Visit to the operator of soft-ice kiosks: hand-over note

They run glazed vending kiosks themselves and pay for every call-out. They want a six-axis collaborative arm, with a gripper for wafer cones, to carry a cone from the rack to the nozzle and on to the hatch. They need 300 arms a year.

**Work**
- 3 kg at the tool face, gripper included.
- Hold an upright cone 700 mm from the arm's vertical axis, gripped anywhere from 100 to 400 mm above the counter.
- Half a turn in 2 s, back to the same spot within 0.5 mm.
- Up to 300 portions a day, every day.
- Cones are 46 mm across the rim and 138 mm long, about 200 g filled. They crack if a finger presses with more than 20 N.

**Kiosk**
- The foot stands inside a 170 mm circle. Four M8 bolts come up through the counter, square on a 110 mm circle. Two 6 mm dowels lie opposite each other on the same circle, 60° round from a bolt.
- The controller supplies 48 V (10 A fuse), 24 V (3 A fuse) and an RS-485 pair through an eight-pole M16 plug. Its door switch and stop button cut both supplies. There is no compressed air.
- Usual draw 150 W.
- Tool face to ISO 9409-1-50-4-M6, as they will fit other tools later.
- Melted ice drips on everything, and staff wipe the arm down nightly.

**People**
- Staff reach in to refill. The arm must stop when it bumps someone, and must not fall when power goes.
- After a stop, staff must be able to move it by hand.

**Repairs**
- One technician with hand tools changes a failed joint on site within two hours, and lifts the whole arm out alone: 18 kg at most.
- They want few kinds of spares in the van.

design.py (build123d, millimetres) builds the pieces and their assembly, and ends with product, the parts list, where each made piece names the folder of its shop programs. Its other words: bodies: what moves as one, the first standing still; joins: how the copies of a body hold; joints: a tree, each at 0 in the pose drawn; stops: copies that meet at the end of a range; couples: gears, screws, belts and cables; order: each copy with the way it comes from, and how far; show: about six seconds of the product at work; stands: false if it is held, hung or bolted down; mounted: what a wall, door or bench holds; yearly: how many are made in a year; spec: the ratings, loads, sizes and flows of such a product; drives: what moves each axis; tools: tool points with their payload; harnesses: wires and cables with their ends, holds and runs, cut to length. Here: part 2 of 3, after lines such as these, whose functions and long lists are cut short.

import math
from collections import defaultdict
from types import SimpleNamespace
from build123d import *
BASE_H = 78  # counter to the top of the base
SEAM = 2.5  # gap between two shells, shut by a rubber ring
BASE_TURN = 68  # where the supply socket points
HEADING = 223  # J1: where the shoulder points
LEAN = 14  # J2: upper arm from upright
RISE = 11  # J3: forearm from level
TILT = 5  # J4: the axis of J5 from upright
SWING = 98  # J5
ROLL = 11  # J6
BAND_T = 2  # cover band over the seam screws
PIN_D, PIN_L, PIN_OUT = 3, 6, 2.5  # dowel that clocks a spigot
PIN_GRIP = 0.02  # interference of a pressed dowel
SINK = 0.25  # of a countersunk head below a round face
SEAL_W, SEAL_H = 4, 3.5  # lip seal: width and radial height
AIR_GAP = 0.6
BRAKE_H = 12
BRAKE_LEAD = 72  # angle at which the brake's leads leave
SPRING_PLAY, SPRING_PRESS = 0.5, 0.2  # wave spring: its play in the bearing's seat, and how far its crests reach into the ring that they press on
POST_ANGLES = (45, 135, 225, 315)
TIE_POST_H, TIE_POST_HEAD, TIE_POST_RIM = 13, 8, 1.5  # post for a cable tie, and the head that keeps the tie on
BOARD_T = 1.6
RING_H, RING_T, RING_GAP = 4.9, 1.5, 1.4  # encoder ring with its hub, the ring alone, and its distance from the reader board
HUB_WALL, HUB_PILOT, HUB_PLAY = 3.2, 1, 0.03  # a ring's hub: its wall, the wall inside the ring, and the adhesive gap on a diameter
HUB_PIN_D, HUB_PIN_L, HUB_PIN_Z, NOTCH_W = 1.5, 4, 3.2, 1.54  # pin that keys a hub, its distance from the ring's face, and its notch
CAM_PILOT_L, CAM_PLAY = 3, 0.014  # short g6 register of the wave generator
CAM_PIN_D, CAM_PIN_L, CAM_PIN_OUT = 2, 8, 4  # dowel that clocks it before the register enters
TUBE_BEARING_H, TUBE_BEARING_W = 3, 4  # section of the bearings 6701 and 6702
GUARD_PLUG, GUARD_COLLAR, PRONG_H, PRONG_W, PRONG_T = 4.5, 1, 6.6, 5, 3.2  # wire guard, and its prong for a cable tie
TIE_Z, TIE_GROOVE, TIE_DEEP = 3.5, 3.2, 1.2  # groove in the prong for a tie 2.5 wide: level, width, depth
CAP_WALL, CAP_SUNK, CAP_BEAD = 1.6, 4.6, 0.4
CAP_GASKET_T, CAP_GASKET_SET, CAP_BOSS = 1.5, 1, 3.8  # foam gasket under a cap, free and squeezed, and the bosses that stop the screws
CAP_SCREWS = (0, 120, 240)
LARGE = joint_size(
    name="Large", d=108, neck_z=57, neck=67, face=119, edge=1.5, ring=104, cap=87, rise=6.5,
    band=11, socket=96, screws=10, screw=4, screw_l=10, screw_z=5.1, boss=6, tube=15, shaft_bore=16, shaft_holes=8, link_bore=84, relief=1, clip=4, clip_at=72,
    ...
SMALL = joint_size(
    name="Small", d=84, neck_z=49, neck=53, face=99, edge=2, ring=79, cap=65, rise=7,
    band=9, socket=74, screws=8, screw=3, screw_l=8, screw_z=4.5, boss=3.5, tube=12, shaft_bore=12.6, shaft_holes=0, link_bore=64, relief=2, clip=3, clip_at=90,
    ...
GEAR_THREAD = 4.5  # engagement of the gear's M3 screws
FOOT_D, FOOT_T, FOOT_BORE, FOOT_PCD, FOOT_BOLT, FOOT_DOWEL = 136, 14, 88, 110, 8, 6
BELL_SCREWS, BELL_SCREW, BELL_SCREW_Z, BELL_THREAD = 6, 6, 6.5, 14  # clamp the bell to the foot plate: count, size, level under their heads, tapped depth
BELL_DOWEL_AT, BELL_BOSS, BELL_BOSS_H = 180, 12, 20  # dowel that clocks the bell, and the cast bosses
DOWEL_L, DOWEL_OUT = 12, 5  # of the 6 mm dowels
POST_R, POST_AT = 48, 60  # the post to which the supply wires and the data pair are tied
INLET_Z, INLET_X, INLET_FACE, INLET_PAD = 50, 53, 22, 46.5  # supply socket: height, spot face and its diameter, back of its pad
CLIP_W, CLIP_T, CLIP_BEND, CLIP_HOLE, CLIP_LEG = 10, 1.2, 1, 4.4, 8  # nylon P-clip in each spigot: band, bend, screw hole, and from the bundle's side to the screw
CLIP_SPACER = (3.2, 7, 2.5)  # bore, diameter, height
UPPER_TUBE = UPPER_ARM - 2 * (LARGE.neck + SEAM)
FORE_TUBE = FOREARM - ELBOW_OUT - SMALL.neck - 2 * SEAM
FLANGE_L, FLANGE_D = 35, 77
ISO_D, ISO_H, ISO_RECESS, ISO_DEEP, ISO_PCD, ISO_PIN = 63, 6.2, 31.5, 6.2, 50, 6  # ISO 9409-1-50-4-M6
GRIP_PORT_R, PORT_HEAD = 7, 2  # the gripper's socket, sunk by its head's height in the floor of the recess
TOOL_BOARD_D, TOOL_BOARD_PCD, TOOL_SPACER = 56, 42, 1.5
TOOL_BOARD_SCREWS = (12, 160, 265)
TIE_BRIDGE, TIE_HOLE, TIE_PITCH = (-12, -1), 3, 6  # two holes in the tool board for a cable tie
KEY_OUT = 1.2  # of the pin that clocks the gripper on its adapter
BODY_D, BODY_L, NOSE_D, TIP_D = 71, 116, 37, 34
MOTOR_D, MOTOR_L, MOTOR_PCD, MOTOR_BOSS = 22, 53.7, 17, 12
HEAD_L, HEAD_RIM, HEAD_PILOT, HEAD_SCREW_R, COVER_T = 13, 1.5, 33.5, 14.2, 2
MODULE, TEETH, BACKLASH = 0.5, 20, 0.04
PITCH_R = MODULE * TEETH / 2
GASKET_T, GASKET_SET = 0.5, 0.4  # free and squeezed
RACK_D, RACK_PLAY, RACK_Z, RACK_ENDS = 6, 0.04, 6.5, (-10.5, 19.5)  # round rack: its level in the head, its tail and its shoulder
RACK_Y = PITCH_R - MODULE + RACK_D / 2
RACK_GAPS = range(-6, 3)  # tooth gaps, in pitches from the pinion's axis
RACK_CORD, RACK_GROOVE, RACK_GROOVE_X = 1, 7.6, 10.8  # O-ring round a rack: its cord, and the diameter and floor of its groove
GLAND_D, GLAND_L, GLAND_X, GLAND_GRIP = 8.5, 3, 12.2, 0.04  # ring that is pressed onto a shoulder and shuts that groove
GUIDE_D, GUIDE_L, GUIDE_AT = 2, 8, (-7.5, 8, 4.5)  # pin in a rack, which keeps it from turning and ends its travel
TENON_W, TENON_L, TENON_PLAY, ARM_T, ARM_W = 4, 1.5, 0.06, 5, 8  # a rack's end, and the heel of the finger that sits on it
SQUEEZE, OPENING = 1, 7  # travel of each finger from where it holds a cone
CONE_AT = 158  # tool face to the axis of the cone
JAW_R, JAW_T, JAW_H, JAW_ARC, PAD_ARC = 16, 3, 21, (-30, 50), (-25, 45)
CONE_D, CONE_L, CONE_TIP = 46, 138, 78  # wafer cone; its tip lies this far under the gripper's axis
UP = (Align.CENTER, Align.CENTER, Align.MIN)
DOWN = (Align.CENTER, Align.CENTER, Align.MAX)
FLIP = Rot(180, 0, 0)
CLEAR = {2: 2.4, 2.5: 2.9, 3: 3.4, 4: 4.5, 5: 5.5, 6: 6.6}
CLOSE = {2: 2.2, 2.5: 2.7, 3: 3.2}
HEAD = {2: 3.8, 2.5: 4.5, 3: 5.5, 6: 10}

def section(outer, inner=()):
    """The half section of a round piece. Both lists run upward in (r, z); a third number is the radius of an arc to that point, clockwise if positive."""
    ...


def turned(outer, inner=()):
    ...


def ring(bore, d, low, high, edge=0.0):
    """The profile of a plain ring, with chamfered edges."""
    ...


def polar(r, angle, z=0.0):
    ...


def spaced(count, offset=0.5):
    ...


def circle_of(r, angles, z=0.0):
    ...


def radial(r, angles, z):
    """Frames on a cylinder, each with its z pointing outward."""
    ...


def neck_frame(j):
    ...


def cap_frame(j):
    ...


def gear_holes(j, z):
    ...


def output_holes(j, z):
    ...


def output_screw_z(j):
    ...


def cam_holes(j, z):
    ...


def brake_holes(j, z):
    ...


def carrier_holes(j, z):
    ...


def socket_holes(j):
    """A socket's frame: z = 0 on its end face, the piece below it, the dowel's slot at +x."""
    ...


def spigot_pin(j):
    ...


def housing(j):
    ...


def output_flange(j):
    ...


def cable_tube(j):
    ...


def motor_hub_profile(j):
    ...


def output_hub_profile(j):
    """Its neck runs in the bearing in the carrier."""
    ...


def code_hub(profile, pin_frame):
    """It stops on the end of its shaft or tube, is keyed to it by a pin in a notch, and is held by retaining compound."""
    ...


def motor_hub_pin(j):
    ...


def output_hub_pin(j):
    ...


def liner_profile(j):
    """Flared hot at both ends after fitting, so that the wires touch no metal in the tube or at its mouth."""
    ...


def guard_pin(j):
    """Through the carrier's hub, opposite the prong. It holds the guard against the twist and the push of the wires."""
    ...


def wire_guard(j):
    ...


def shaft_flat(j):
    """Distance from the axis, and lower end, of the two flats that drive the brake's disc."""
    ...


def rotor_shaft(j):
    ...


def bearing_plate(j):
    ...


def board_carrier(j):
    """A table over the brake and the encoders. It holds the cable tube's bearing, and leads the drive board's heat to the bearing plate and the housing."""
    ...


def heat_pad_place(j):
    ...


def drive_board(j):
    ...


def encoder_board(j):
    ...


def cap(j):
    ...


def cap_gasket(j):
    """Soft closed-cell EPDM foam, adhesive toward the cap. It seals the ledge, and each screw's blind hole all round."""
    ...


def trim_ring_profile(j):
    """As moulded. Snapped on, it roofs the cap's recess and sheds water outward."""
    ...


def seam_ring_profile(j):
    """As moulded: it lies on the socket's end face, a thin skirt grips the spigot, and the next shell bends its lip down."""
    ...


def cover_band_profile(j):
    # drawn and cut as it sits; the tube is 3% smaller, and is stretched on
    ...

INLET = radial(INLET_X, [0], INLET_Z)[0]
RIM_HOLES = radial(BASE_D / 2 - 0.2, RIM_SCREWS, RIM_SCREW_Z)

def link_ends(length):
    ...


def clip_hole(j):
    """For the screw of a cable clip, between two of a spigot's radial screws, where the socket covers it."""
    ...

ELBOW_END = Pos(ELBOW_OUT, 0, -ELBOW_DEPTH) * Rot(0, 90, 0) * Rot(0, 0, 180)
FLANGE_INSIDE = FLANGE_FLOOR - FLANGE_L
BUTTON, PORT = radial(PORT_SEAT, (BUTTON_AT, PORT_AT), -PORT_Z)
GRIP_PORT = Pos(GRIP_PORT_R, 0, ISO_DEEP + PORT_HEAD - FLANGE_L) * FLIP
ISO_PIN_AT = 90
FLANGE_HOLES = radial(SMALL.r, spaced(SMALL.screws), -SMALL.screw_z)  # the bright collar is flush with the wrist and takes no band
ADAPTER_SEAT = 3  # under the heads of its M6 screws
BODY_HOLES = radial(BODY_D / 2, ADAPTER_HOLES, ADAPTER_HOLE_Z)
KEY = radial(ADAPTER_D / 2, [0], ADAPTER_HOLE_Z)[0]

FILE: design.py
def gripper_head_profile():
    """z = 0 on the gear motor's face."""
    pilot, bore = HEAD_PILOT / 2, MOTOR_BOSS / 2 + 0.05
    return [(NOSE_D / 2, -HEAD_RIM), (TIP_D / 2, HEAD_L, -120)], [(pilot + 0.3, -HEAD_RIM), (pilot, 0.3 - HEAD_RIM), (pilot, 0), (bore + 0.3, 0), (bore, 0.3), (bore, HEAD_L)]


RACK = Pos(0, RACK_Y, RACK_Z) * Rot(0, 90, 0)  # a rack's frame: z along it toward its finger, the teeth toward -y
SIDES = (Rot(0, 0, 0), Rot(0, 0, 180))
GUIDE_END = RACK_ENDS[0] - SQUEEZE - 0.5  # of a rack's blind bore
GUIDE_SLOT = (GUIDE_AT[0] - SQUEEZE, GUIDE_AT[0] + OPENING)
MOTOR_SCREW_Z = 9


def make_gripper_head():
    """A closed gear case: each rack runs in a blind bore, and only its plain end comes out, through an O-ring behind a gland."""
    with BuildPart() as head:
        revolve(section(*gripper_head_profile()), Axis.Z)
        for d, floor in ((RACK_D, GUIDE_END), (RACK_GROOVE, RACK_GROOVE_X), (GLAND_D, GLAND_X)):
            with Locations(*[side * RACK * Pos(0, 0, floor) for side in SIDES]):
                Cylinder(d / 2, NOSE_D, align=UP, mode=Mode.SUBTRACT)
        with BuildSketch(Plane.XY.offset(RACK_Z)):  # slots for the guide pins
            with Locations(*[side * Pos(sum(GUIDE_SLOT) / 2, GUIDE_AT[1]) for side in SIDES]):
                SlotCenterToCenter(SQUEEZE + OPENING, GUIDE_D + RACK_PLAY)
        extrude(amount=HEAD_L, mode=Mode.SUBTRACT)
        with BuildSketch(Plane.XY.offset(MOTOR_SCREW_Z)):  # room for the heads of the motor's screws
            SlotCenterToCenter(MOTOR_PCD, 5)
        extrude(amount=HEAD_L, mode=Mode.SUBTRACT)
        with PolarLocations(MOTOR_PCD / 2, 2):
            Hole(CLOSE[2.5] / 2)
        with PolarLocations(HEAD_SCREW_R, 4):
            Hole(CLEAR[2] / 2)
    return head.part


def gland_profile():
    return ring(RACK_D + 0.2, GLAND_D + GLAND_GRIP, 0, GLAND_L, 0.2)[0], [(RACK_D / 2 + 0.1, z) for z in (0, GLAND_L)]


def make_rack_gland():
    return turned(*gland_profile())


def head_lid(thickness):
    with BuildPart() as lid:
        with BuildSketch():
            Circle(TIP_D / 2)
            with PolarLocations(HEAD_SCREW_R, 4):
                Circle(CLEAR[2] / 2, mode=Mode.SUBTRACT)
        extrude(amount=thickness)
    return lid.part


def make_gripper_cover():
    return head_lid(COVER_T)


def make_gripper_gasket():
    return head_lid(GASKET_T)


PINION_Z, PINION_SCREW_Z = (4, 9, 12.4), 10.7  # teeth, hub, top


def pinion_profile():
    hub, tip, (low, mid, top) = PITCH_R - 1.4 * MODULE, PITCH_R + MODULE, PINION_Z
    return [(tip, low), (tip, mid), (hub, mid), (hub, top)], [(2.01, low), (2.01, top)]


def make_pinion():
    base, root, tip = PITCH_R * math.cos(math.radians(20)), PITCH_R - 1.25 * MODULE, PITCH_R + MODULE
    involute = lambda r: math.degrees(math.tan(math.acos(base / r)) - math.acos(base / r))
    gap = lambda r: 90 / TEETH + math.degrees(BACKLASH / 2 / PITCH_R) + involute(r) - involute(PITCH_R)
    flank = lambda side: [polar(r, side * gap(r))[:2] for r in (base, PITCH_R + 0.1, tip + 0.05)]
    with BuildPart() as pinion:
        revolve(section(*pinion_profile()), Axis.Z)
        with BuildSketch(mode=Mode.PRIVATE) as space:
            with BuildLine():
                ThreePointArc(*flank(1))
                ThreePointArc(*flank(-1))
                Polyline(flank(1)[0], polar(root, gap(base))[:2], polar(root, -gap(base))[:2], flank(-1)[0])
                Polyline(flank(1)[-1], (tip + 1, 0), flank(-1)[-1])
            make_face()
        with BuildSketch(Plane.XY.offset(PINION_Z[0])):
            with PolarLocations(0, TEETH, 180 / TEETH):
                add(space.sketch)
        extrude(amount=PINION_Z[1] - PINION_Z[0], mode=Mode.SUBTRACT)
        with Locations(*radial(0, [0], PINION_SCREW_Z)):
            Cylinder(1, 6, align=UP, mode=Mode.SUBTRACT)
    return pinion.part


RACK_TIP, RACK_THREAD = RACK_ENDS[1] + TENON_L, 6.5
GUIDE_HOLE = RACK.inverse() * Pos(*GUIDE_AT)


def rack_profile():
    r, tail = (RACK_D - RACK_PLAY) / 2, RACK_ENDS[0]
    return [(r - 0.3, tail), (r, tail + 0.3), (r, RACK_TIP - 0.8), (r - 0.3, RACK_TIP)], [(0, tail), (0, RACK_TIP)]


def make_rack():
    pitch, slope, tips = math.pi * MODULE, math.tan(math.radians(20)), -RACK_D / 2
    mouth, root = pitch / 4 + BACKLASH / 2 + MODULE * slope, pitch / 4 + BACKLASH / 2 - 1.25 * MODULE * slope
    with BuildPart() as rack:
        revolve(section(*rack_profile()), Axis.Z)
        with BuildSketch(Plane.ZY):
            with Locations(*[(k * pitch, tips) for k in RACK_GAPS]):
                Polygon((-mouth, 0), (mouth, 0), (root, 2.25 * MODULE), (-root, 2.25 * MODULE), align=None)
        extrude(amount=RACK_D, both=True, mode=Mode.SUBTRACT)
        with Locations(*[(side * (TENON_W + RACK_D - TENON_PLAY) / 2, 0, RACK_ENDS[1]) for side in (1, -1)]):
            Box(RACK_D, RACK_D, TENON_L, align=UP, mode=Mode.SUBTRACT)
        with Locations((0, 0, RACK_TIP)):
            Hole(1.25, RACK_THREAD + 0.7)
        with Locations(GUIDE_HOLE):
            Hole((GUIDE_D - PIN_GRIP) / 2)
    return rack.part


def arc_strip(inner, outer, angles):
    """A curved strip with round ends."""
    mid = (inner + outer) / 2
    with BuildSketch() as strip:
        with BuildLine(mode=Mode.PRIVATE):
            path = CenterArc((0, 0), mid, angles[0], angles[1] - angles[0])
        SlotArc(path, outer - inner)
    return strip.sketch


HEEL_Y = CONE_AT - BODY_L - RACK_Z  # from the cone's axis to the rack's
ARM_Z = (RACK_Y - RACK_D / 2, RACK_Y + RACK_D / 2)
ARM_KNEE, ARM_ROOT, CROOK_R = 10, -15, 3.5  # where the arm turns in, the angle at which it meets the jaw, and the blend behind
MORTISE = TENON_L + 0.2


def finger_outline():
    """A finger's frame: the cone's axis is z, and the gripper lies toward +y."""
    near, far, end = RACK_ENDS[1], RACK_ENDS[1] + ARM_T, HEEL_Y + ARM_W / 2
    crook = near - CROOK_R, math.sqrt((JAW_R + JAW_T + CROOK_R) ** 2 - (near - CROOK_R) ** 2)
    with BuildSketch() as outline:
        add(arc_strip(JAW_R, JAW_R + JAW_T, JAW_ARC))
        Polygon(polar(JAW_R + JAW_T - 0.1, ARM_ROOT)[:2], (far, ARM_KNEE), (far, end), (near, end), (near, crook[1]), crook, (0, 0), align=None)
        Circle(JAW_R, mode=Mode.SUBTRACT)
        with Locations(crook):
            Circle(CROOK_R, mode=Mode.SUBTRACT)
    return outline.sketch


def make_finger():
    with BuildPart() as finger:
        with BuildSketch(Plane.XY.offset(ARM_Z[0])):
            add(finger_outline())
        extrude(amount=RACK_D)
        extrude(arc_strip(JAW_R, JAW_R + JAW_T, JAW_ARC), JAW_H / 2, both=True)
        with Locations(Pos(RACK_ENDS[1], HEEL_Y, RACK_Y) * Rot(0, 90, 0)):
            Box(RACK_D, TENON_W, MORTISE, align=UP, mode=Mode.SUBTRACT)
            Hole(CLOSE[2.5] / 2, ARM_T)
    return finger.part


def cone_r(z):
    return CONE_D / 2 * (z + CONE_TIP) / CONE_L


def pad_profile():
    ends = (-JAW_H / 2, JAW_H / 2)
    return [(JAW_R, z) for z in ends], [(cone_r(z), z) for z in ends]


def make_finger_pad():
    with BuildPart() as pad:
        revolve(section(*pad_profile()), Axis.Z, PAD_ARC[1] - PAD_ARC[0])
    return pad.part


def make_wafer_cone():
    top = CONE_L - CONE_TIP
    return turned([(0, 6 - CONE_TIP), (cone_r(6 - CONE_TIP), 6 - CONE_TIP), (CONE_D / 2, top)], [(0, 12 - CONE_TIP), (CONE_D / 2 - 2, top)])


# ---------------------------------------------------------------- bought units of a joint

def brim_o_ring(j):
    return j.gear_pcd - 8, 1


def spline_o_ring(j):
    return j.out_pcd - 6.2, 0.6


def o_ring(bore, cord):
    with BuildPart() as seal:
        Torus((bore + cord) / 2, cord / 2)
    return seal.part


def groove(bore, cord, z):
    return ring(bore - 0.4 * cord, bore + 2.4 * cord, z - 0.8 * cord, z + 0.8 * cord)


def gear_outer_ring(j):
    low, top, r = j.seat - j.gear_grip, j.seat - 2.5, j.race / 2 + 0.1
    mid = (low + top) / 2
    with BuildPart() as race:
        revolve(section(ring(0, j.gear_d, low, top, 0.4)[0], [(r, low), (r, mid - 2.6), (r + 2.6, mid), (r, mid + 2.6), (r, top)]), Axis.Z)
        with Locations(*gear_holes(j, 0)):
            Hole(1.75, 40)
    return race.part


def gear_inner_ring(j):
    low, top, r = j.spline_z + j.spline_w, j.seat - 3, j.race / 2 - 0.1
    mid = j.seat - (j.gear_grip + 2.5) / 2
    with BuildPart() as race:
        revolve(section([(r, low), (r, mid - 2.7), (r + 2.7, mid), (r, mid + 2.7), (r, top)], ring(j.teeth_d + 2, 0, low, top)[1]), Axis.Z)  # with its row of crossed rollers
        with Locations(*output_holes(j, low)):
            Cylinder(1.5, 6, align=UP, mode=Mode.SUBTRACT)
    return race.part


def circular_spline(j):
    with BuildPart() as spline:
        revolve(section(*ring(j.teeth_d + 0.1, j.spline_d, j.spline_z, j.spline_z + j.spline_w, 0.3)), Axis.Z)
        revolve(section(*groove(*spline_o_ring(j), j.spline_z)), Axis.Z, mode=Mode.SUBTRACT)
        with Locations(*output_holes(j, 0)):
            Hole(1.7, 20)
    return spline.part


def flexspline(j):
    r, low, brim, inside = j.teeth_d / 2, j.spline_z + 0.5, j.gear_d / 2, j.race / 2 + 0.3
    outer = [(r, low), (r, j.seat - 1.3), (inside, j.seat - 1.3), (inside, j.seat - 2.5), (brim, j.seat - 2.5), (brim, j.seat - 0.4), (brim - 0.4, j.seat)]
    inner = [(r - 0.5, low), (r - 0.5, j.seat - 0.8), (inside, j.seat - 0.8), (inside, j.seat)]
    with BuildPart() as hat:
        revolve(section(outer, inner), Axis.Z)
        revolve(section(*groove(*brim_o_ring(j), j.seat)), Axis.Z, mode=Mode.SUBTRACT)
        with Locations(*gear_holes(j, 0)):
            Hole(1.75, 40)
    return hat.part


def cam_screw_z(j):
    return j.spline_z + j.cam_screw + 0.6


def wave_generator(j):
    # the oval cam with its thin ball bearing is drawn round
    r, nose, low, top = j.teeth_d / 2 - 0.55, j.journal / 2 + 1.3, j.spline_z + 0.5, j.spline_z + j.spline_w
    outer = [(nose, low - 0.8), (nose, low), (r - 4, low), (r - 4, low + 1), (r - 1, low + 1), (r - 1, low), (r, low), (r, top), (j.land / 2, top), (j.land / 2, j.cam_top)]
    free, seat, floor = j.journal / 2 + 0.15, j.cam_bore / 2 + 0.005, j.cam_top - CAM_PILOT_L - 0.3  # it passes clear of the bearing's journal; register H7
    inner = [(free, low - 0.8), (free, floor - 0.3), (seat, floor), (seat, j.cam_top - 0.3), (seat + 0.3, j.cam_top)]
    with BuildPart() as cam:
        revolve(section(outer, inner), Axis.Z)
        with Locations((j.cam_pcd / 2, 0, j.cam_top)):
            Hole(CAM_PIN_D / 2 + 0.05)
        with Locations(*cam_holes(j, cam_screw_z(j))):
            Cylinder(CLEAR[j.cam_screw] / 2, 20, mode=Mode.SUBTRACT)
            Cylinder(HEAD[j.cam_screw] / 2 + 0.1, 6, align=DOWN, mode=Mode.SUBTRACT)
    return cam.part


def stator(j):
    with BuildPart() as stack:
        revolve(section(*ring(j.stator_bore, j.stator, j.stack_z, j.stack_z + j.stack)), Axis.Z)
        with Locations((0, 0, j.stack_z)):
            with PolarLocations(j.stator_bore / 2, 18):
                Box(2.4, 1.2, j.stack, align=UP, mode=Mode.SUBTRACT)
    return stack.part


def windings(j):
    inner, outer = j.stator_bore / 2 + 1.3, j.stator / 2 - j.rim
    with BuildPart() as coils:
        for z, way in ((j.stack_z, -1), (j.stack_z + j.stack, 1)):
            near, far = z + way * (j.coil - 1), z + way * j.coil
            revolve(section([(outer, z), (outer, near), (outer - 1, far)], [(inner, z), (inner, near), (inner + 1, far)]), Axis.Z)
    return coils.part


def rotor(j):
    d = j.stator_bore - 2 * AIR_GAP
    with BuildPart() as magnets:
        revolve(section(*ring(j.rotor_bore, d, j.stack_z - 2, j.stack_z + j.stack + 2)), Axis.Z)
        with Locations((0, 0, j.stack_z - 2)):
            with PolarLocations(d / 2, 20):
                Box(4, 0.5, j.stack + 4, align=UP, mode=Mode.SUBTRACT)
    return magnets.part


def brake_body(j):
    """Coil body and stop plate, on three sleeves."""
    with BuildPart() as body:
        revolve(section(*ring(j.journal + 7, j.brake_d, 0, 7, 0.3)), Axis.Z)
        revolve(section(*ring(j.journal + 9, j.brake_d, BRAKE_H - 1.5, BRAKE_H)), Axis.Z)
        with Locations(*brake_holes(j, 1)):
            Cylinder(2.2, BRAKE_H - 1.5, align=UP)
            Hole(1.4)
    return body.part


def brake_armature(j):
    with BuildPart() as plate:
        revolve(section(*ring(j.journal + 7, j.brake_d, 7, 8.6)), Axis.Z)
        with Locations(*brake_holes(j, 0)):
            Hole(2.3, 20)
    return plate.part


def brake_disc(j):
    """It slides on the shaft's flats. Its hub ends flush with the lining, so that it meets the stop plate and not the encoder's hub."""
    top = BRAKE_H - 1.7
    with BuildPart() as disc:
        revolve(section(*ring(0, j.brake_d - 11.5, 8.8, top)), Axis.Z)
        revolve(section(*ring(0, j.journal + 5, 4.2, top)), Axis.Z)
        with BuildSketch():
            Circle(j.journal / 2 + 0.05)
            Rectangle(2 * shaft_flat(j)[0] + 0.06, 2 * j.journal, mode=Mode.INTERSECT)
        extrude(amount=BRAKE_H, mode=Mode.SUBTRACT)
    return disc.part


def code_ring(j, bore):
    """Its magnetised face lies on z = 0. It is bonded to the hub of a shaft of that diameter."""
    return turned(*ring(bore + 2 * HUB_PILOT, j.code_d, -RING_T, 0))


def bearing_inner(bore, d, width):
    return turned(*ring(bore, bore + 0.32 * (d - bore), 0, width, 0.3))


def bearing_outer(bore, d, width):
    return turned(*ring(bore + 0.32 * (d - bore) + 0.4, d, 0, width, 0.3))


def shaft_bearing(j):
    return j.journal, j.bearing_d, j.bearing_w


def tube_bearing(j):
    return j.tube, j.steady_d, TUBE_BEARING_W


def wave_spring(j):
    wave, outer = (j.spring_h + SPRING_PRESS - j.spring_t) / 2, (j.bearing_d - SPRING_PLAY) / 2
    rim = lambda r: Edge.make_spline([polar(r, a, wave + polar(wave, 3 * a)[0]) for a in spaced(36, 0)], periodic=True)
    with BuildPart() as spring:
        extrude(Face.make_surface_from_curves(rim(outer - j.spring_w), rim(outer)), amount=j.spring_t, dir=(0, 0, 1))
    return spring.part


def lip_seal(j):
    r, z = j.land / 2, j.seat
    return turned([(r + SEAL_H, z), (r + SEAL_H, z + SEAL_W - 0.4), (r + SEAL_H - 0.4, z + SEAL_W), (r + 0.9, z + SEAL_W), (r, z + 1.4), (r, z + 1), (r + 0.7, z + 0.4), (r + 1.7, z + 2.9), (r + 2.5, z + 2.9), (r + 2.5, z)])


# ---------------------------------------------------------------- other bought parts

def cap_screw(d, length):
    with BuildPart() as screw:
        Cylinder(d / 2, length, align=DOWN)
        Cylinder(HEAD[d] / 2, d, align=UP)
        with BuildSketch(Plane.XY.offset(d)):
            RegularPolygon(0.4 * d, 6, major_radius=False)
        extrude(amount=-0.55 * d, mode=Mode.SUBTRACT)
    return screw.part


def sunk_screw(d, length):
    with BuildPart() as screw:
        revolve(section([(d / 2, -length), (d / 2, -0.62 * d), (1.12 * d, 0)], [(0, -length), (0, 0)]), Axis.Z)
        with BuildSketch():
            RegularPolygon(0.32 * d, 6, major_radius=False)
        extrude(amount=-0.44 * d, mode=Mode.SUBTRACT)
    return screw.part


def set_screw(d, length):
    with BuildPart() as screw:
        Cylinder(d / 2, length, align=DOWN)
        chamfer(screw.edges().sort_by(Axis.Z)[0], 0.12 * d)
        with BuildSketch():
            RegularPolygon(0.25 * d, 6, major_radius=False)
        extrude(amount=-1.2, mode=Mode.SUBTRACT)
    return screw.part


def pillar(length, stud):
    with BuildPart() as post:
        with BuildSketch():
            RegularPolygon(2.75, 6, major_radius=False)
        extrude(amount=length)
        Cylinder(1.5, stud, align=DOWN)
        with Locations((0, 0, length)):
            Hole(1.5, 6)
    return post.part


def clip_loop(j):
    """The middle of a P-clip's loop, from the foot of its screw hole. The bundle runs along y."""
    return -CLIP_LEG - j.clip / 2, 0, j.clip / 2 + CLIP_T


def cable_clip(j):
    (x, _, z), r, bend, upper = clip_loop(j), (j.clip + CLIP_T) / 2, CLIP_BEND + CLIP_T / 2, 1.5 * CLIP_T + 0.2
    fall = math.degrees(math.asin((z - upper - bend) / (r + bend)))
    knee, end = x + polar(r + bend, fall)[0], CLIP_W / 2
    with BuildPart() as clip:
        with BuildLine(Plane.XZ) as path:
            Line((end, CLIP_T / 2), (x, CLIP_T / 2))
            CenterArc((x, z), r, -90, -270 - fall)
            CenterArc((knee, upper + bend), bend, 180 - fall, 90 + fall)
            Line((knee, upper), (end, upper))
        with BuildSketch(Plane((end, 0, CLIP_T / 2), x_dir=(0, 1, 0), z_dir=(-1, 0, 0))):
            Rectangle(CLIP_W, CLIP_T)
        sweep(path=path.line)
        Hole(CLIP_HOLE / 2)
        fillet(clip.edges().filter_by(Axis.Z).group_by(Axis.X)[-1], 0.4 * CLIP_W)
    return clip.part


def make_lock_nut():
    with BuildPart() as nut:
        with BuildSketch():
            RegularPolygon(2.75, 6, major_radius=False)
        extrude(amount=2.6)
        Cylinder(2.7, 4, align=UP)
        Hole(1.5)
    return nut.part


INLET_PINS = [(0, 0, -14), *circle_of(3.8, spaced(7, -0.25), -14)]


def make_supply_socket():
    with BuildPart() as socket:
        Cylinder(8, 10, align=DOWN)
        Cylinder(8, 12, align=UP)
        with BuildSketch():
            RegularPolygon(9, 6, major_radius=False)
        extrude(amount=3)
        with Locations((0, 0, 12)):
            Hole(6.6, 9)
        with Locations(*INLET_PINS):
            Cylinder(0.6, 23, align=UP)
    return socket.part


def make_button():
    return turned([(5, -8), (5, 0), (6.5, 0), (6.5, 1.5), (5.5, 2.4)], [(0, -8), (0, 2.4)])


def m8_socket(poles):
    with BuildPart() as socket:
        revolve(section([(4, -8), (4, 0), (5.5, 0), (5.5, PORT_HEAD - 0.4), (5, PORT_HEAD)], [(0, -8), (0, 0), (3.3, 0), (3.3, PORT_HEAD)]), Axis.Z)
        with Locations(*circle_of(1.7, spaced(4)[:poles])):
            Hole(0.5, 4)
    return socket.part


MOTOR_TAGS = [(x, 0, -MOTOR_L - 6) for x in (-7.2, 7.2)]


def make_gripper_motor():
    with BuildPart() as motor:
        revolve(section(*ring(0, MOTOR_D, -MOTOR_L, 0, 0.4)), Axis.Z)
        Cylinder(MOTOR_BOSS / 2, 2, align=UP)
        Hole(2.1, 4)
        with PolarLocations(MOTOR_PCD / 2, 4):
            Hole(1.25, 4)
        with Locations(*MOTOR_TAGS):
            Box(0.5, 2, 7, align=UP)
    return motor.part


def make_gripper_motor_shaft():
    with BuildPart() as shaft:
        revolve(section(*ring(0, 4, -4, 12, 0.4)), Axis.Z)
        with Locations((3.5, 0, 8)):
            Box(4, 4, 8, mode=Mode.SUBTRACT)
    return shaft.part


# ---------------------------------------------------------------- the made pieces of both joint sizes

def make_large_housing():
    return housing(LARGE)


def make_large_output_flange():
    return output_flange(LARGE)


def make_large_cable_tube():
    return cable_tube(LARGE)


def make_large_liner():
    return turned(*liner_profile(LARGE))


def make_large_motor_hub():
    return code_hub(motor_hub_profile(LARGE), motor_hub_pin(LARGE))


def make_large_output_hub():
    return code_hub(output_hub_profile(LARGE), output_hub_pin(LARGE))


def make_large_wire_guard():
    return wire_guard(LARGE)


def make_large_rotor_shaft():
    return rotor_shaft(LARGE)


def make_large_bearing_plate():
    return bearing_plate(LARGE)


def make_large_board_carrier():
    return board_carrier(LARGE)


def make_large_drive_board():
    return drive_board(LARGE)


def make_large_encoder_board():
    return encoder_board(LARGE)


def make_large_cap():
    return cap(LARGE)


def make_large_cap_gasket():
    return cap_gasket(LARGE)


def make_large_trim_ring():
    return turned(*trim_ring_profile(LARGE))


def make_large_seam_ring():
    return turned(*seam_ring_profile(LARGE))


def make_large_cover_band():
    return turned(*cover_band_profile(LARGE))


def make_small_housing():
    return housing(SMALL)


def make_small_output_flange():
    return output_flange(SMALL)


def make_small_cable_tube():
    return cable_tube(SMALL)


def make_small_liner():
    return turned(*liner_profile(SMALL))


def make_small_motor_hub():
    return code_hub(motor_hub_profile(SMALL), motor_hub_pin(SMALL))


def make_small_output_hub():
    return code_hub(output_hub_profile(SMALL), output_hub_pin(SMALL))


def make_small_wire_guard():
    return wire_guard(SMALL)


def make_small_rotor_shaft():
    return rotor_shaft(SMALL)


def make_small_bearing_plate():
    return bearing_plate(SMALL)


def make_small_board_carrier():
    return board_carrier(SMALL)


def make_small_drive_board():
    return drive_board(SMALL)


def make_small_encoder_board():
    return encoder_board(SMALL)


def make_small_cap():
    return cap(SMALL)


def make_small_cap_gasket():
    return cap_gasket(SMALL)


def make_small_trim_ring():
    return turned(*trim_ring_profile(SMALL))


def make_small_seam_ring():
    return turned(*seam_ring_profile(SMALL))


def make_small_cover_band():
    return turned(*cover_band_profile(SMALL))


# ---------------------------------------------------------------- where everything stands

ACROSS = Pos(0, 0, SEAM)  # from a socket's frame to the frame of the spigot in it
BACK = Pos(0, 0, -SEAM)

BASE = Rot(0, 0, BASE_TURN)
OUT1 = BASE * Pos(0, 0, BASE_H) * ACROSS
J1 = OUT1 * Rot(0, 0, HEADING - BASE_TURN)
OUT2 = J1 * neck_frame(LARGE) * ACROSS
J2 = OUT2 * Rot(0, 0, 180 - LEAN)
UPPER = J2 * neck_frame(LARGE) * ACROSS
J3 = UPPER * link_ends(UPPER_TUBE)[1] * BACK * neck_frame(LARGE).inverse()
OUT3 = J3 * Rot(0, 0, LEAN - RISE - 90)
FORE = OUT3 * BACK * ELBOW_END * ACROSS
J4 = FORE * link_ends(FORE_TUBE)[1] * BACK * neck_frame(SMALL).inverse()
OUT4 = J4 * Rot(0, 0, 90 - RISE - TILT)
J5 = OUT4 * BACK * neck_frame(SMALL).inverse()
OUT5 = J5 * Rot(0, 0, SWING)
J6 = OUT5 * BACK * neck_frame(SMALL).inverse()
OUT6 = J6 * Rot(0, 0, 90 + ROLL)
FLANGE = OUT6 * BACK
TOOL = FLANGE * Pos(0, 0, -FLANGE_L) * FLIP

NOSE = TOOL * Pos(0, 0, BODY_L)
JAW = Pos(0, 0, CONE_AT - BODY_L) * Rot(-90, 0, 0)

PLACES, BODIES, CLIPS = defaultdict(list), defaultdict(list, base=[]), defaultdict(list)
JOINS, JOINTS, COUPLES, DRIVES, ORDER, HARNESSES = [], [], [], [], [], []


def point(frame, *xyz):
    return [round(v, 4) for v in (frame * Pos(*xyz)).position]


def way(frame, *xyz):
    return [round(v, 7) for v in (frame * Pos(*xyz)).position - frame.position]


def put(piece, body, *places):
    """Notes copies of a piece on a body, and gives their names."""
    names = [f"{piece}-{len(PLACES[piece]) + k + 1}" for k in range(len(places))]
    PLACES[piece] += places
    BODIES[body] += names
    return names


def step(names, frame, travel):
    """The copies come along the frame's z: from above, or from below if the travel is negative."""
    return {"put": names, "from": way(frame, 0, 0, math.copysign(1, travel)), "travel": abs(travel)}


def one_by_one(piece, body, places, travel=15):
    return [step(put(piece, body, place), place, travel) for place in places]


def group(name, first, *steps):
    ORDER.append({"group": name, "steps": [{"put": first}, *steps]})
    return ["@" + name]


def pin(body, spigot, j, host):
    place = spigot * spigot_pin(j) * Pos(0, 0, PIN_OUT - PIN_L)
    names = put("Clocking pin", body, place)
    JOINS.append([names[0], host, "press"])
    return step(names, place, 8)


def module(name, j, frame, out, case, output, on, limit, speed):
    """One servo joint, built up in its housing. case and output are the bodies that carry its two sides; on is the one nearer the base."""
    spin, m = name + " rotor", SimpleNamespace(name=name, j=j, frame=frame, case=case)
    own = lambda piece, body=case, place=frame: put(f"{j.name} {piece}", body, place)
    level = lambda z: frame * Pos(0, 0, z)
    above = lambda spots, base=frame: [base * Pos(*p) for p in spots]
    below = lambda spots, base=frame: [base * Pos(*p) * FLIP for p in spots]
    posts = lambda z: above(circle_of(j.post_r, POST_ANGLES, z))

    shaft, magnets, stack = own("rotor shaft", spin), own("rotor", spin), own("stator")
    rear = own("bearing inner ring", spin, level(j.rear_z)) + own("bearing outer ring", case, level(j.rear_z))
    front = own("bearing inner ring", spin, level(j.front_z)) + own("bearing outer ring", output, level(j.front_z))
    hat, cam, spline = own("flexspline"), own("wave generator", spin), own("circular spline", output, out)
    shell, seal, plate, disc = own("housing"), own("lip seal"), own("bearing plate"), own("brake disc", spin, level(j.brake_z))
    flange, tube = own("output flange", output, out), own("cable tube", output, out)
    coils, brake = own("windings"), own("brake body", case, level(j.brake_z))
    carrier, guard, pad = own("board carrier"), own("wire guard"), put("Heat pad", case, frame * heat_pad_place(j))
    steady = own("tube bearing outer ring", case, level(j.steady_z)) + own("tube bearing inner ring", output, level(j.steady_z))
    reader, drive = own("encoder board", case, level(j.reader_z)), own("drive board", case, level(j.drive_z))
    corners = posts(j.drive_z + BOARD_T)
    post, liner = put("Tie post", case, corners[0]), own("liner", output, out)  # the post holds a corner of the drive board, and the wires from the neck are tied to it
    post_screw = put("Sunk screw M3x20", case, corners[0] * Pos(0, 0, TIE_POST_H))
    cam_pin = put("Cam pin", spin, frame * Pos(j.cam_pcd / 2, 0, j.cam_top - CAM_PIN_OUT))
    guard_key = put("Hub pin", case, frame * guard_pin(j) * Pos(0, 0, -HUB_PIN_L))

    def code_set(kind, body, base, face, pin_frame, host):
        hub, code, key = own(kind + " hub", body, base), own(kind + " code ring", body, face), put("Hub pin", body, base * pin_frame * Pos(0, 0, -HUB_PIN_L))
        JOINS.extend([[code[0], hub[0], "glue"], [key[0], hub[0], "press"], [hub[0], host[0], "glue"]])
        return group(f"{name} {kind} encoder", hub, step(key, base * pin_frame, 8), step(code, face, 8))

    motor_code = code_set("motor", spin, frame, level(j.motor_code_z), motor_hub_pin(j), shaft)
    output_code = code_set("output", output, out, level(j.code_z) * FLIP, output_hub_pin(j), tube)

    # The rotor gets its plate, rear bearing and brake on the bench. It is lowered into the stator on a mandrel, which stands in the gear's register and keeps the magnets clear.
    # The gear follows from the front, with its cam held and in view: the dowel finds its hole first, and then the short register slips on.
    rotor_set = group(name + " rotor set", shaft, step(cam_pin, frame, -25), step(magnets, frame, -60), step(plate, frame, 40), step(rear, frame, 40),
                      step(brake + own("brake armature", case, level(j.brake_z)) + disc, frame, 30), step(put("Screw M2.5x16", case, *above(brake_holes(j, j.brake_z + BRAKE_H))), frame, 30))
    gear_set = group(name + " gear", hat + cam + own("crossed roller outer ring") + own("crossed roller inner ring", output, out) + spline,
                     step(own("brim O-ring", case, level(j.seat - 0.4)), frame, 5), step(own("spline O-ring", output, level(j.spline_z + 0.24)), frame, -5))
    output_set = group(name + " output", flange, step(tube, frame, 25), step(own("wave spring", output, out * Pos(0, 0, j.front_z - j.spring_h)), frame, 130), pin(output, out, j, flange[0]))
    carrier_set = group(name + " carrier", carrier, step(steady, frame, 15), step(guard, frame, 15), step(guard_key, frame * guard_pin(j), 8), step(pad, frame, 15))
    m.group = group(
        name + " joint", shell,
        step(seal, frame, -40), step(stack + coils, frame, 110),
        step(rotor_set, frame, 150), step(put("Long pillar", case, *posts(j.brake_z)), frame, 90),
        step(gear_set, frame, -45), step(put(f"Screw M3x{j.gear_grip + GEAR_THREAD:g}", case, *below(gear_holes(j, j.seat - j.gear_grip))), frame, -40),
        step(put(f"Screw M{j.cam_screw}x{j.cam_screw_l}", spin, *below(cam_holes(j, cam_screw_z(j)))), frame, -25),
        step(front, frame, -15),  # pressed up to the cam, with the shaft's rear end on an anvil
        step(output_set, frame, -130),
        step(put(f"Screw M3x{j.out_screw_l}", output, *below(output_holes(j, output_screw_z(j)), out)), frame, -35),
        step(motor_code, frame, 70), step(reader, frame, 60), step(put("Screw M3x6", case, *posts(j.reader_z + BOARD_T)), frame, 60),
        step(output_code, frame, 60), step(liner, frame, -130),
        step(carrier_set, frame, 80), step(put("Screw M2.5x25", case, *above(carrier_holes(j, j.deck_z - j.leg_sunk))), frame, 80),
        step(drive, frame, 50), step(put("Screw M3x6", case, *corners[1:]), frame, 50), step(post, frame, 50), step(post_screw, frame, 50))

    JOINS.extend([[seal[0], shell[0], "press"], [stack[0], shell[0], "glue"], [magnets[0], shaft[0], "glue"], [rear[0], shaft[0], "press"], [front[0], shaft[0], "press"],
                  [tube[0], flange[0], "press"], [steady[0], carrier[0], "press"], [guard[0], carrier[0], "press"], [pad[0], carrier[0], "glue"],
                  [guard_key[0], carrier[0], "press"], [cam_pin[0], shaft[0], "press"], [liner[0], flange[0], "stake"]])
    axis = {"type": "hinge", "at": point(frame, 0, 0, j.seat / 2), "axis": way(frame, 0, 0, 1)}
    JOINTS.append({"name": name, "on": on, "moves": output if on == case else case, "range": [-limit[0], limit[1]], **axis})
    JOINTS.append({"name": spin, "on": case, "moves": spin, **axis})
    COUPLES.append({"follows": spin, "drive": name, "ratio": (j.ratio + 1) * (1 if on == case else -1), "between": cam + (spline if on == case else hat), "unit": True})
    DRIVES.append({"joint": name, "by": stack + magnets, "rated": j.rated, "peak": j.peak, "speed": speed, "brake": True})
    m.coils, m.brake, m.reader, m.drive, m.guard, m.post, m.last = (names[0] for names in (coils, brake, reader, drive, guard, post, post_screw))
    return m


def seam(j, body, spigot, comer, travel, band="cover band"):
    """Joins the next shell: the rubber ring, the shell itself, its radial screws, and the band that is stretched over them."""
    holes, length = (socket_holes(j), j.screw_l) if band else (FLANGE_HOLES, j.screw_l + BAND_T)
    screws = one_by_one(f"Sunk screw M{j.screw}x{length}", body, [spigot * BACK * hole * Pos(0, 0, -SINK) for hole in holes])
    ORDER.extend([step(put(f"{j.name} seam ring", body, spigot * BACK), spigot, travel), step(comer, spigot, travel), *screws])
    if band:
        ORDER.append({"put": put(f"{j.name} {band}", body, spigot * BACK), "in_place": "opened"})  # a closed band: it waits on the shell, and is rolled over the screws


def clipped(body, spigot, j):
    """A P-clip on a spacer inside a spigot, screwed from outside into a lock nut."""
    hole, spacer = spigot * clip_hole(j), CLIP_SPACER[2]
    wall = hole * Pos(0, 0, math.sqrt(j.link_bore ** 2 - CLIP_SPACER[1] ** 2) / 2 - j.spigot_r) * FLIP * Rot(0, 0, 90)
    foot, top = wall * Pos(0, 0, spacer), wall * Pos(0, 0, spacer + 2 * CLIP_T + 0.2)
    clip = put(f"{j.name} cable clip", body, foot)
    CLIPS[body].append({"by": clip[0], "at": point(foot, *clip_loop(j)), "along": way(spigot, 0, 0, 1)})
    return [*one_by_one("Sunk screw M3x16", body, [hole * Pos(0, 0, -SINK)], 20), *one_by_one("Clip spacer", body, [wall]), step(clip, foot, 15),
            *one_by_one("Washer M3", body, [top]), *one_by_one("Lock nut M3", body, [top * Pos(0, 0, 0.5)])]


def pinned(piece, body, j, frame, length):
    tube, ends = put(piece, body, frame), [frame * end for end in link_ends(length)]
    return group(body + " tube", tube, *(pin(body, end, j, tube[0]) for end in ends), *(each for end in ends for each in clipped(body, end, j)))


FULL = (360, 360)
ELBOW_BENT = 90 + LEAN - RISE  # from the stretched arm, which has 160 degrees each way
M1 = module("J1", LARGE, J1, OUT1, "shoulder", "base", "base", FULL, 150)
M2 = module("J2", LARGE, J2, OUT2, "upper arm", "shoulder", "shoulder", FULL, 150)
M3 = module("J3", LARGE, J3, OUT3, "upper arm", "forearm", "upper arm", (160 + ELBOW_BENT, 160 - ELBOW_BENT), 180)
M4 = module("J4", SMALL, J4, OUT4, "forearm", "wrist 1", "forearm", FULL, 180)
M5 = module("J5", SMALL, J5, OUT5, "wrist 1", "wrist 2", "wrist 1", FULL, 180)
M6 = module("J6", SMALL, J6, OUT6, "wrist 2", "hand", "wrist 2", FULL, 180)
MODULES = (M1, M2, M3, M4, M5, M6)

TOOL_BOARD = FLANGE * Pos(0, 0, FLANGE_INSIDE + TOOL_SPACER)
board_spots = lambda z: [TOOL_BOARD * Pos(*p) for p in circle_of(TOOL_BOARD_PCD / 2, TOOL_BOARD_SCREWS, z)]
upper_set = pinned("Upper arm", "upper arm", LARGE, UPPER, UPPER_TUBE)
fore_set = pinned("Forearm", "forearm", SMALL, FORE, FORE_TUBE)
flange_set = group("tool end", put("Tool flange", "hand", FLANGE), *one_by_one("Gripper socket", "hand", [FLANGE * GRIP_PORT], 25),
                   step(put("Board spacer", "hand", *board_spots(-TOOL_SPACER)), FLANGE, 30), step(put("Tool board", "hand", TOOL_BOARD), FLANGE, 30),
                   step(put("Screw M2.5x8", "hand", *board_spots(BOARD_T)), FLANGE, 35), *one_by_one("Button", "hand", [FLANGE * BUTTON]), *one_by_one("Tool socket", "hand", [FLANGE * PORT]))

JAWS = dict(zip(("right jaw", "left jaw"), (NOSE * side for side in SIDES)))
COVER_Z = HEAD_L + GASKET_SET
gear_motor = group("gear motor", put("Gripper motor", "hand", NOSE) + put("Gripper motor shaft", "pinion", NOSE), step(put("Pinion", "pinion", NOSE), NOSE, 15),
                   *one_by_one("Set screw M2x3", "pinion", [NOSE * p for p in radial(4.5, [0], PINION_SCREW_Z)], 6))
head_set = group("gripper drive", put("Gripper head", "hand", NOSE),  # filled with food-grade grease
                 *(step(put("Rack", body, frame * RACK), frame * RACK, 32) for body, frame in JAWS.items()),
                 *(step(put("Guide pin", body, frame * Pos(*GUIDE_AT)), NOSE, 12) for body, frame in JAWS.items()),
                 *one_by_one("Rack seal", "hand", [frame * RACK * Pos(0, 0, (RACK_GROOVE_X + GLAND_X) / 2) for frame in JAWS.values()]),
                 *one_by_one("Rack gland", "hand", [frame * RACK * Pos(0, 0, GLAND_X) for frame in JAWS.values()]), step(gear_motor, NOSE, -20),
                 step(put("Screw M2.5x12", "hand", *[NOSE * Pos(*p) for p in circle_of(MOTOR_PCD / 2, (0, 180), MOTOR_SCREW_Z)]), NOSE, 20))
fingers = [group(body + " finger", put("Finger", body, frame * JAW), {"put": put("Finger pad", body, NOSE * JAW * Rot(0, 0, turn)), "from": way(frame, -1, 0, 0), "travel": 10})
           for (body, frame), turn in zip(JAWS.items(), (PAD_ARC[0], 180 - PAD_ARC[1]))]
gripper_set = group(
    "gripper", put("Gripper body", "hand", TOOL), step(head_set, NOSE, 70),
    step(put("Gripper gasket", "hand", NOSE * Pos(0, 0, HEAD_L)), NOSE, 15), step(put("Gripper cover", "hand", NOSE * Pos(0, 0, COVER_Z)), NOSE, 15),
    step(put("Screw M2x20", "hand", *[NOSE * Pos(*p) for p in circle_of(HEAD_SCREW_R, spaced(4, 0), COVER_Z + COVER_T)]), NOSE, 25),
    *(step(finger, frame * RACK, 20) for finger, frame in zip(fingers, JAWS.values())),
    *(step(put("Screw M2.5x8", body, frame * RACK * Pos(0, 0, RACK_ENDS[1] + ARM_T)), frame * RACK, 12) for body, frame in JAWS.items()))
key = put("Clocking pin", "hand", TOOL * KEY * Pos(0, 0, KEY_OUT - PIN_L))
adapter_set = group("adapter", put("Gripper adapter", "hand", TOOL), step(put("Dowel", "hand", TOOL * Pos(*polar(ISO_PCD / 2, -ISO_PIN_AT, -DOWEL_OUT))), TOOL, -12), step(key, TOOL * KEY, 8))

BASE_POST = BASE * Pos(*polar(POST_R, POST_AT, FOOT_T))
base_post = put("Tie post", "base", BASE_POST)
bell_set = group("bell", put("Base", "base", BASE), *one_by_one("Supply socket", "base", [BASE * INLET], 25))
base_set = group("foot", put("Foot plate", "base", BASE), step(put("Dowel", "base", BASE * Pos(*polar(FOOT_PCD / 2, BELL_DOWEL_AT, FOOT_T + DOWEL_OUT - DOWEL_L))), BASE, 15),
                 step(base_post, BASE, 20), step(put("Sunk screw M3x20", "base", BASE_POST * Pos(0, 0, TIE_POST_H)), BASE, 20), step(bell_set, BASE, 40),
                 step(put("Screw M6x20", "base", *[BASE * Pos(*p) * FLIP for p in circle_of(FOOT_PCD / 2, spaced(BELL_SCREWS), BELL_SCREW_Z)]), BASE, -30),
                 *one_by_one("Rim screw", "base", [BASE * hole * Pos(0, 0, -SINK) for hole in RIM_HOLES], 20))
ORDER.append({"put": base_set})
seam(LARGE, "base", OUT1, M1.group, 25, band="grey band")
seam(LARGE, "shoulder", OUT2, M2.group, 25)
seam(LARGE, "upper arm", UPPER, upper_set, 25)
seam(LARGE, "upper arm", UPPER * link_ends(UPPER_TUBE)[1], M3.group, -25)
seam(LARGE, "forearm", OUT3, put("Elbow", "forearm", OUT3 * BACK), -25)
seam(SMALL, "forearm", FORE, fore_set, 25)
seam(SMALL, "forearm", FORE * link_ends(FORE_TUBE)[1], M4.group, -25)
seam(SMALL, "wrist 1", OUT4, M5.group, -25)
seam(SMALL, "wrist 2", OUT5, M6.group, -25)
seam(SMALL, "hand", OUT6, flange_set, -25, band=None)
ORDER += [step(adapter_set, TOOL, 15), step(put("Screw M6x10", "hand", *[TOOL * Pos(*p) for p in circle_of(ISO_PCD / 2, spaced(4), ADAPTER_SEAT)]), TOOL, 25),
          step(gripper_set, TOOL, 20), *one_by_one("Sunk screw M3x10", "hand", [TOOL * hole * Pos(0, 0, -SINK) for hole in BODY_HOLES])]
for m in MODULES:
    top = m.frame * cap_frame(m.j)
    lid, trim = put("Lit cap" if m is M2 else f"{m.j.name} cap", m.case, top), put(f"{m.j.name} trim ring", m.case, top)
    brim = top * Pos(0, 0, CAP_GASKET_SET - CAP_SUNK)
    gasket = put(f"{m.j.name} cap gasket", m.case, brim * Pos(0, 0, -CAP_GASKET_T))
    lid_set = group(m.name + " cap", lid, step(gasket, top, -10))
    ORDER += [step(lid_set, top, 25), step(put("Screw M2x6", m.case, *[brim * Pos(*p) for p in circle_of(m.j.cap_screw_r, CAP_SCREWS, CAP_WALL)]), top, 20), step(trim, top, 12)]
    JOINS += [[trim[0], lid[0], "snap"], [gasket[0], lid[0], "glue"]]
ORDER.append(step(put("Wafer cone", "hand", NOSE * JAW), NOSE * JAW, 90))

JOINS += [["Dowel-1", "Gripper adapter-1", "press"], [key[0], "Gripper adapter-1", "press"], ["Dowel-2", "Foot plate-1", "press"]]
PER_DEGREE = math.radians(PITCH_R)
JOINTS.append({"name": "grip", "type": "hinge", "on": "hand", "moves": "pinion", "at": point(NOSE, 0, 0, 0), "axis": way(NOSE, 0, 0, -1), "range": [-SQUEEZE / PER_DEGREE, OPENING / PER_DEGREE]})
DRIVES.append({"joint": "grip", "by": ["Gripper motor-1", "Gripper motor shaft-1"], "rated": 0.25, "peak": 0.5, "speed": 450})
STOPS = []
for k, (body, frame) in enumerate(JAWS.items(), 1):
    JOINTS.append({"name": body, "type": "slide", "on": "hand", "moves": body, "at": point(frame, 0, RACK_Y, RACK_Z), "axis": way(frame, 1, 0, 0), "range": [-SQUEEZE, OPENING]})
    COUPLES.append({"follows": body, "drive": "grip", "ratio": PER_DEGREE, "between": [f"Rack-{k}", "Pinion-1"]})
    STOPS += [{"joint": body, "at": end, "between": [f"Guide pin-{k}", "Gripper head-1"]} for end in (-SQUEEZE, OPENING)]
    JOINS += [[f"Guide pin-{k}", f"Rack-{k}", "press"], [f"Rack gland-{k}", "Gripper head-1", "press"], [f"Finger pad-{k}", f"Finger-{k}", "glue"]]

# ---------------------------------------------------------------- wiring
# The kiosk's controller feeds two rails and a twisted RS-485 pair to the socket in the base, whose shell takes the cable's screen.
# 48 V, 10 A fuse: the motor bridges alone, on two AWG22 wires; the wrists hang on a 4 A fuse on the elbow's board (J8), with AWG24. All are fine-stranded, in PTFE.
# 24 V, 3 A fuse: brakes, gate drivers, logic and tool. Behind a 0.75 A fuse each drive board makes 12 V (gates, 0.02 A), 5 V (encoders, 0.1 A) and 3.3 V (0.06 A) of it.
# Each joint: three half bridges drive the motor (J3), a transistor with a 12 V gate driver lifts the brake (J4) and then holds it at half duty, and the encoder board gives both angles (J5).
# Stop: the stop button and the door switch work a two-channel safety relay. The drives ramp down, and after 0.5 s two contactors in series open both rails.
# The braking chopper (54 V) lies behind them, on the arm's side. The motors cannot feed the 24 V, so the gate drivers die and the brakes close whatever the processors do.
# If the 48 V line breaks, a suppressor on each board clamps it, and at 57 V a trip shuts that board's 12 V off, with the same result.
# Rescue: the controller's release key gives 24 V alone. With a joint's cap taken off, the button on its board then lifts the brake for as long as it is pressed.
# Tool board: it takes 24 V from the last wrist (J8, 0.75 A fuse) and makes 12 V (0.6 A) and 3.3 V. A full bridge drives the gripper with 0.4 A (J2); the button (J3) and the tool socket (J4) go to its inputs.
# Every harness is made on the bench, and tied on both sides of the joint in whose tube it twists. Its latching plugs pass the large tubes; in a wrist the power plug's housing goes on after threading.
# Power and data are one bundle under one tie. In the lined tube its wires lie loose, and the data pair has only one and a half turns; elsewhere the pair is closely twisted.
# A whole turn twists 127 mm (large) or 109 mm (small): 2830 and 3300 degrees a metre, where AWG22 bears 2990, AWG24 3440 and AWG26 3950.


def socket(board, ref, **more):
    return {"board": board, "ref": ref, **more}


def leads(on, frame, at, out, row, pitch):
    return {"on": on, "by": "lead", "at": point(frame, *at), "out": way(frame, *out), "row": way(frame, *row), "pitch": pitch}


def straight(nets, size, colours, amps):
    return [[net, f"a.{pin}", f"b.{pin}", f"{size} {colour}", amps] for pin, (net, colour) in enumerate(zip(nets, colours.split()), 1)]


def harness(name, after, a, b, run, wires):
    HARNESSES.append({"name": name, "after": after, "ends": {"a": a, "b": b}, "holds": {}, "runs": [run], "wires": wires})


def led(frame, *spots):
    return [point(frame, *spot) for spot in spots]


def tie(on, frame, at, along=(0, 0, 1), **more):
    return {"tie": on, "at": point(frame, *at), "along": way(frame, *along), **more}


# The bus sockets of a drive board: power J1 and data J6 toward the tube, J2 and J7 toward the neck, and the fused branch J8.
LARGE.sockets = {"J1": (31, 1), "J2": (31, 13), "J6": (10, -24), "J7": (31, -13), "J8": (19.5, 12)}
SMALL.sockets = {"J1": (22, 0), "J2": (22, 8.5), "J6": (6.5, -21), "J7": (23, -9), "J8": (13.5, -13)}
TRUNK, BRANCH = ("+48V", "+48V", "+24V", "GND", "GND", "GND"), ("+48V", "+24V", "GND", "GND")
PAIR, TOOL_NETS = ("BUS_A", "BUS_B"), ("TOOL_24V", "BUS_A", "GND", "BUS_B")
ENCODER_NETS = ("+5V", "GND", "SCK", "MISO", "MOSI", "CS1", "CS2")
for m in MODULES:
    j, large = m.j, m.j is LARGE
    side, deck = j.flat_y, j.drive_z + BOARD_T
    motor_lead, brake_lead, encoder_lead = (90, 60, 42) if large else (76, 56, 45)
    arch = [(-1, side + 4, deck + 12), (-2, side - 1, deck + 21)] if large else [(0, side + 4, deck + 8), (0, side - 1, deck + 16)]
    harness(m.name + " motor", m.coils, leads(m.coils, m.frame, (0, j.stator / 2 - j.rim, j.stack_z + j.stack + 1.6), (0, 1, 0), (1 if large else -1, 0, 0), 2.2), socket(m.drive, "J3", after=m.last),
            ["a", motor_lead, *led(m.frame, (0, side + 5, j.brake_z), *arch), "b"], straight(j.phases, "AWG20 silicone" if large else "AWG24 silicone", "yellow red black", j.amps))
    harness(m.name + " brake", m.brake, leads(m.brake, m.frame, polar(j.brake_d / 2, BRAKE_LEAD, j.brake_z + 3.5), polar(1, BRAKE_LEAD), polar(1, BRAKE_LEAD - 90), 1.2), socket(m.drive, "J4", after=m.last),
            ["a", brake_lead, *led(m.frame, (10, side + 2.5, j.reader_z - 4), (9.5, side + 2, deck + 7), (9.5, side - 2, deck + 13)), "b"], straight(("AUX_24V", "BRAKE"), "AWG26 PTFE", "red blue", 0.25))
    harness(m.name + " encoders", m.reader, socket(m.reader, "J1"), socket(m.drive, "J5", after=m.last),
            ["a", encoder_lead, *led(m.frame, (-4, -side - 6, deck - 6), (-5, -side - 3.5, deck + 6), (-5.5, 1 - side, deck + 12.5)), "b"], straight(ENCODER_NETS, "AWG30 PTFE", "red black yellow green blue white grey", 0.1))


def bus_kind(nets, size, amps, r, tube_socket="J1"):
    """The wires of a bus harness: power from a to b, data from c to d. r is the bundle's radius."""
    colours = {"+48V": "red", "+24V": "orange", "GND": "black"}
    power = [[net, f"a.{pin}", f"b.{pin}", f"{size} PTFE flex {colours[net.split('>')[-1]]}", load] for pin, (net, load) in enumerate(zip(nets, amps), 1)]
    data = [[net, f"c.{pin}", f"d.{pin}", f"AWG26 PTFE flex {colour}", 0.05] for pin, (net, colour) in enumerate(zip(PAIR, ("white", "green")), 1)]
    return SimpleNamespace(wires=power + data, r=r, tube_socket=tube_socket)


WRIST_AMPS = (3, 1.3, 2.2, 2.2)
MAIN = bus_kind(TRUNK, "AWG22", (5, 5, 2.3, 4.1, 4.1, 4.1), 2)
FUSED = bus_kind(("WRIST_48V>+48V", *BRANCH[1:]), "AWG24", WRIST_AMPS, 1.5, "J8")
WRIST = bus_kind(BRANCH, "AWG24", WRIST_AMPS, 1.5)
QUAD_R = 1.3
LARGE.tie_at, SMALL.tie_at = (6, -0.5, 5.5), (5.2, -1, 8)  # the bundle, from the foot of its tie post
LARGE.tails = {"J1": 43, "J2": 27, "J6": 40, "J7": 64, "J8": 33}  # from each plug to its tie
SMALL.tails = {"J1": 33, "J2": 22, "J6": 34, "J7": 51, "J8": 32}


def bus_socket(m, ref, **late):
    return socket(m.drive, ref, keyed="like sockets carry the same nets", **late)


def by_the_tube(m, r, refs, **late):
    """One end of a bus harness: its plugs, their ways to the tie on the wire guard, and the way on down the tube."""
    j, off = m.j, m.j.cable_r - r
    tails = [[j.tails[ref], *led(m.frame, (0.6 * x, 0.6 * y, j.drive_z + (21 if y >= 0 else 17)), (0.1 * x, off + 0.1 * y, j.prong_z + PRONG_H + 2))] for ref in refs for x, y in [j.sockets[ref]]]
    plugs = [bus_socket(m, ref, fitted_in_place=j is SMALL and ref == "J1", **late) for ref in refs]
    return SimpleNamespace(plugs=plugs, tails=tails, tie=tie(m.guard, m.frame, (0, off, j.prong_z + TIE_Z), **late), way=led(m.frame, (0, 0, j.seat), (0, 0, j.tube_z - 2)))


def by_the_neck(m, r, **late):
    """The same toward the neck, with the tie on the post above the drive board. The data pair goes round the outside of the power plugs."""
    j, (x, y) = m.j, m.j.sockets["J2"]
    at = tuple(Vector(polar(j.post_r, POST_ANGLES[0], j.drive_z + BOARD_T)) + j.tie_at)
    tails = [[j.tails["J2"], point(m.frame, x, (2 * y + at[1]) / 3, j.drive_z + 21)],
             [j.tails["J7"], *led(m.frame, (j.flat_x + 1, j.sockets["J7"][1] + 4, j.drive_z + 15), (j.flat_x + 3, y, j.drive_z + 16), (at[0] + 0.5, at[1] - 4, j.drive_z + 16))]]
    return SimpleNamespace(plugs=[bus_socket(m, ref, **late) for ref in ("J2", "J7")], tails=tails,
                           tie=tie(m.post, m.frame, at, (-0.1, -0.4, 0.9), **late), way=led(m.frame, *(polar(j.plate_r + r + 1, a, z) for a, z in ((38, j.deck_z - 4), (22, j.brake_z + 6)))))


def by_the_inlet(r):
    inlet = BASE * INLET
    plugs = [{"on": "Supply socket-1", "by": "solder", "at": point(inlet, *pins[0]), "out": way(inlet, 0, 0, -1), "pins": {str(k): point(inlet, *p) for k, p in enumerate(pins, 1)}}
             for pins in (INLET_PINS[:6], INLET_PINS[6:])]
    return SimpleNamespace(plugs=plugs, tails=[[72, *led(BASE, (20, 4, INLET_Z), (18, 22, 44))], [74, *led(BASE, (20, 2, INLET_Z - 4), (17, 20, 42))]],
                           tie=tie(base_post[0], BASE, polar(POST_R - TIE_POST_HEAD / 2 - r, POST_AT, FOOT_T + 5)), way=led(BASE, polar(26, POST_AT, 8), (0, 3, 35)))


def bus(kind, to, after, a, b, *spans, **holds):
    runs = []
    for side, hold, (power, data) in ((a, "near", "ac"), (b, "far", "bd")):
        runs += [[power, *side.tails[0], hold], {"via": [data, *side.tails[1], hold], "cover": "twisted"}]
    HARNESSES.append({"name": "Bus to " + to, "after": after, "ends": dict(zip("acbd", a.plugs + b.plugs)), "holds": {"near": a.tie, "far": b.tie, **holds}, "runs": runs + list(spans), "wires": kind.wires})


def through_joint(kind, to, laid, m, far, length, **late):
    near = by_the_tube(m, kind.r, (kind.tube_socket, "J6"), **late)
    bus(kind, to, laid, near, far, ["near", length, *near.way, *far.way[::-1], "far"])


def through_link(kind, to, body, near, lead, lengths):
    """Held by a clip in each end of the link's tube, and braided between the two."""
    far, (low, high) = by_the_neck(to, kind.r, after=f"@{to.name} joint"), CLIPS[body]
    bus(kind, to.name, f"@{body} tube", near, far, ["near", lengths[0], *lead, "low"], {"via": ["low", lengths[1], "high"], "cover": "braid"}, ["high", lengths[2], far.way[0], "far"], low=low, high=high)


through_joint(MAIN, "J1", "@bell", M1, by_the_inlet(MAIN.r), 229, after="@J1 joint")
through_joint(MAIN, "J2", "@J2 joint", M2, by_the_neck(M1, MAIN.r), 208)
shoulder_end, elbow_end = by_the_neck(M2, MAIN.r), by_the_tube(M3, FUSED.r, (FUSED.tube_socket, "J6"))
through_link(MAIN, M3, "upper arm", shoulder_end, shoulder_end.way[:1], (67, 187, 67))
through_link(FUSED, M4, "forearm", elbow_end, elbow_end.way, (228, 196, 52))
for near, far in ((M4, M5), (M5, M6)):
    through_joint(WRIST, far.name, f"@{far.name} joint", near, by_the_neck(far, WRIST.r), 180)
wrist_end = by_the_tube(M6, QUAD_R, ("J8",), after="@tool end")
HARNESSES.append({"name": "Bus to the tool", "after": "Tool socket-1", "ends": {"a": wrist_end.plugs[0], "b": socket("Tool board-1", "J1")},
                  "holds": {"near": wrist_end.tie, "far": tie("Tool board-1", TOOL_BOARD, (*TIE_BRIDGE, BOARD_T + QUAD_R), (0, 1, 0))},
                  "runs": [{"via": ["a", *wrist_end.tails[0], "near"], "cover": "twisted"}, ["near", 138, *wrist_end.way, point(TOOL_BOARD, -7, -9, BOARD_T + 4), "far"], {"via": ["far", 28, "b"], "cover": "twisted"}],
                  "wires": straight(TOOL_NETS, "AWG26 PTFE flex", "orange white black green", 0.35)})
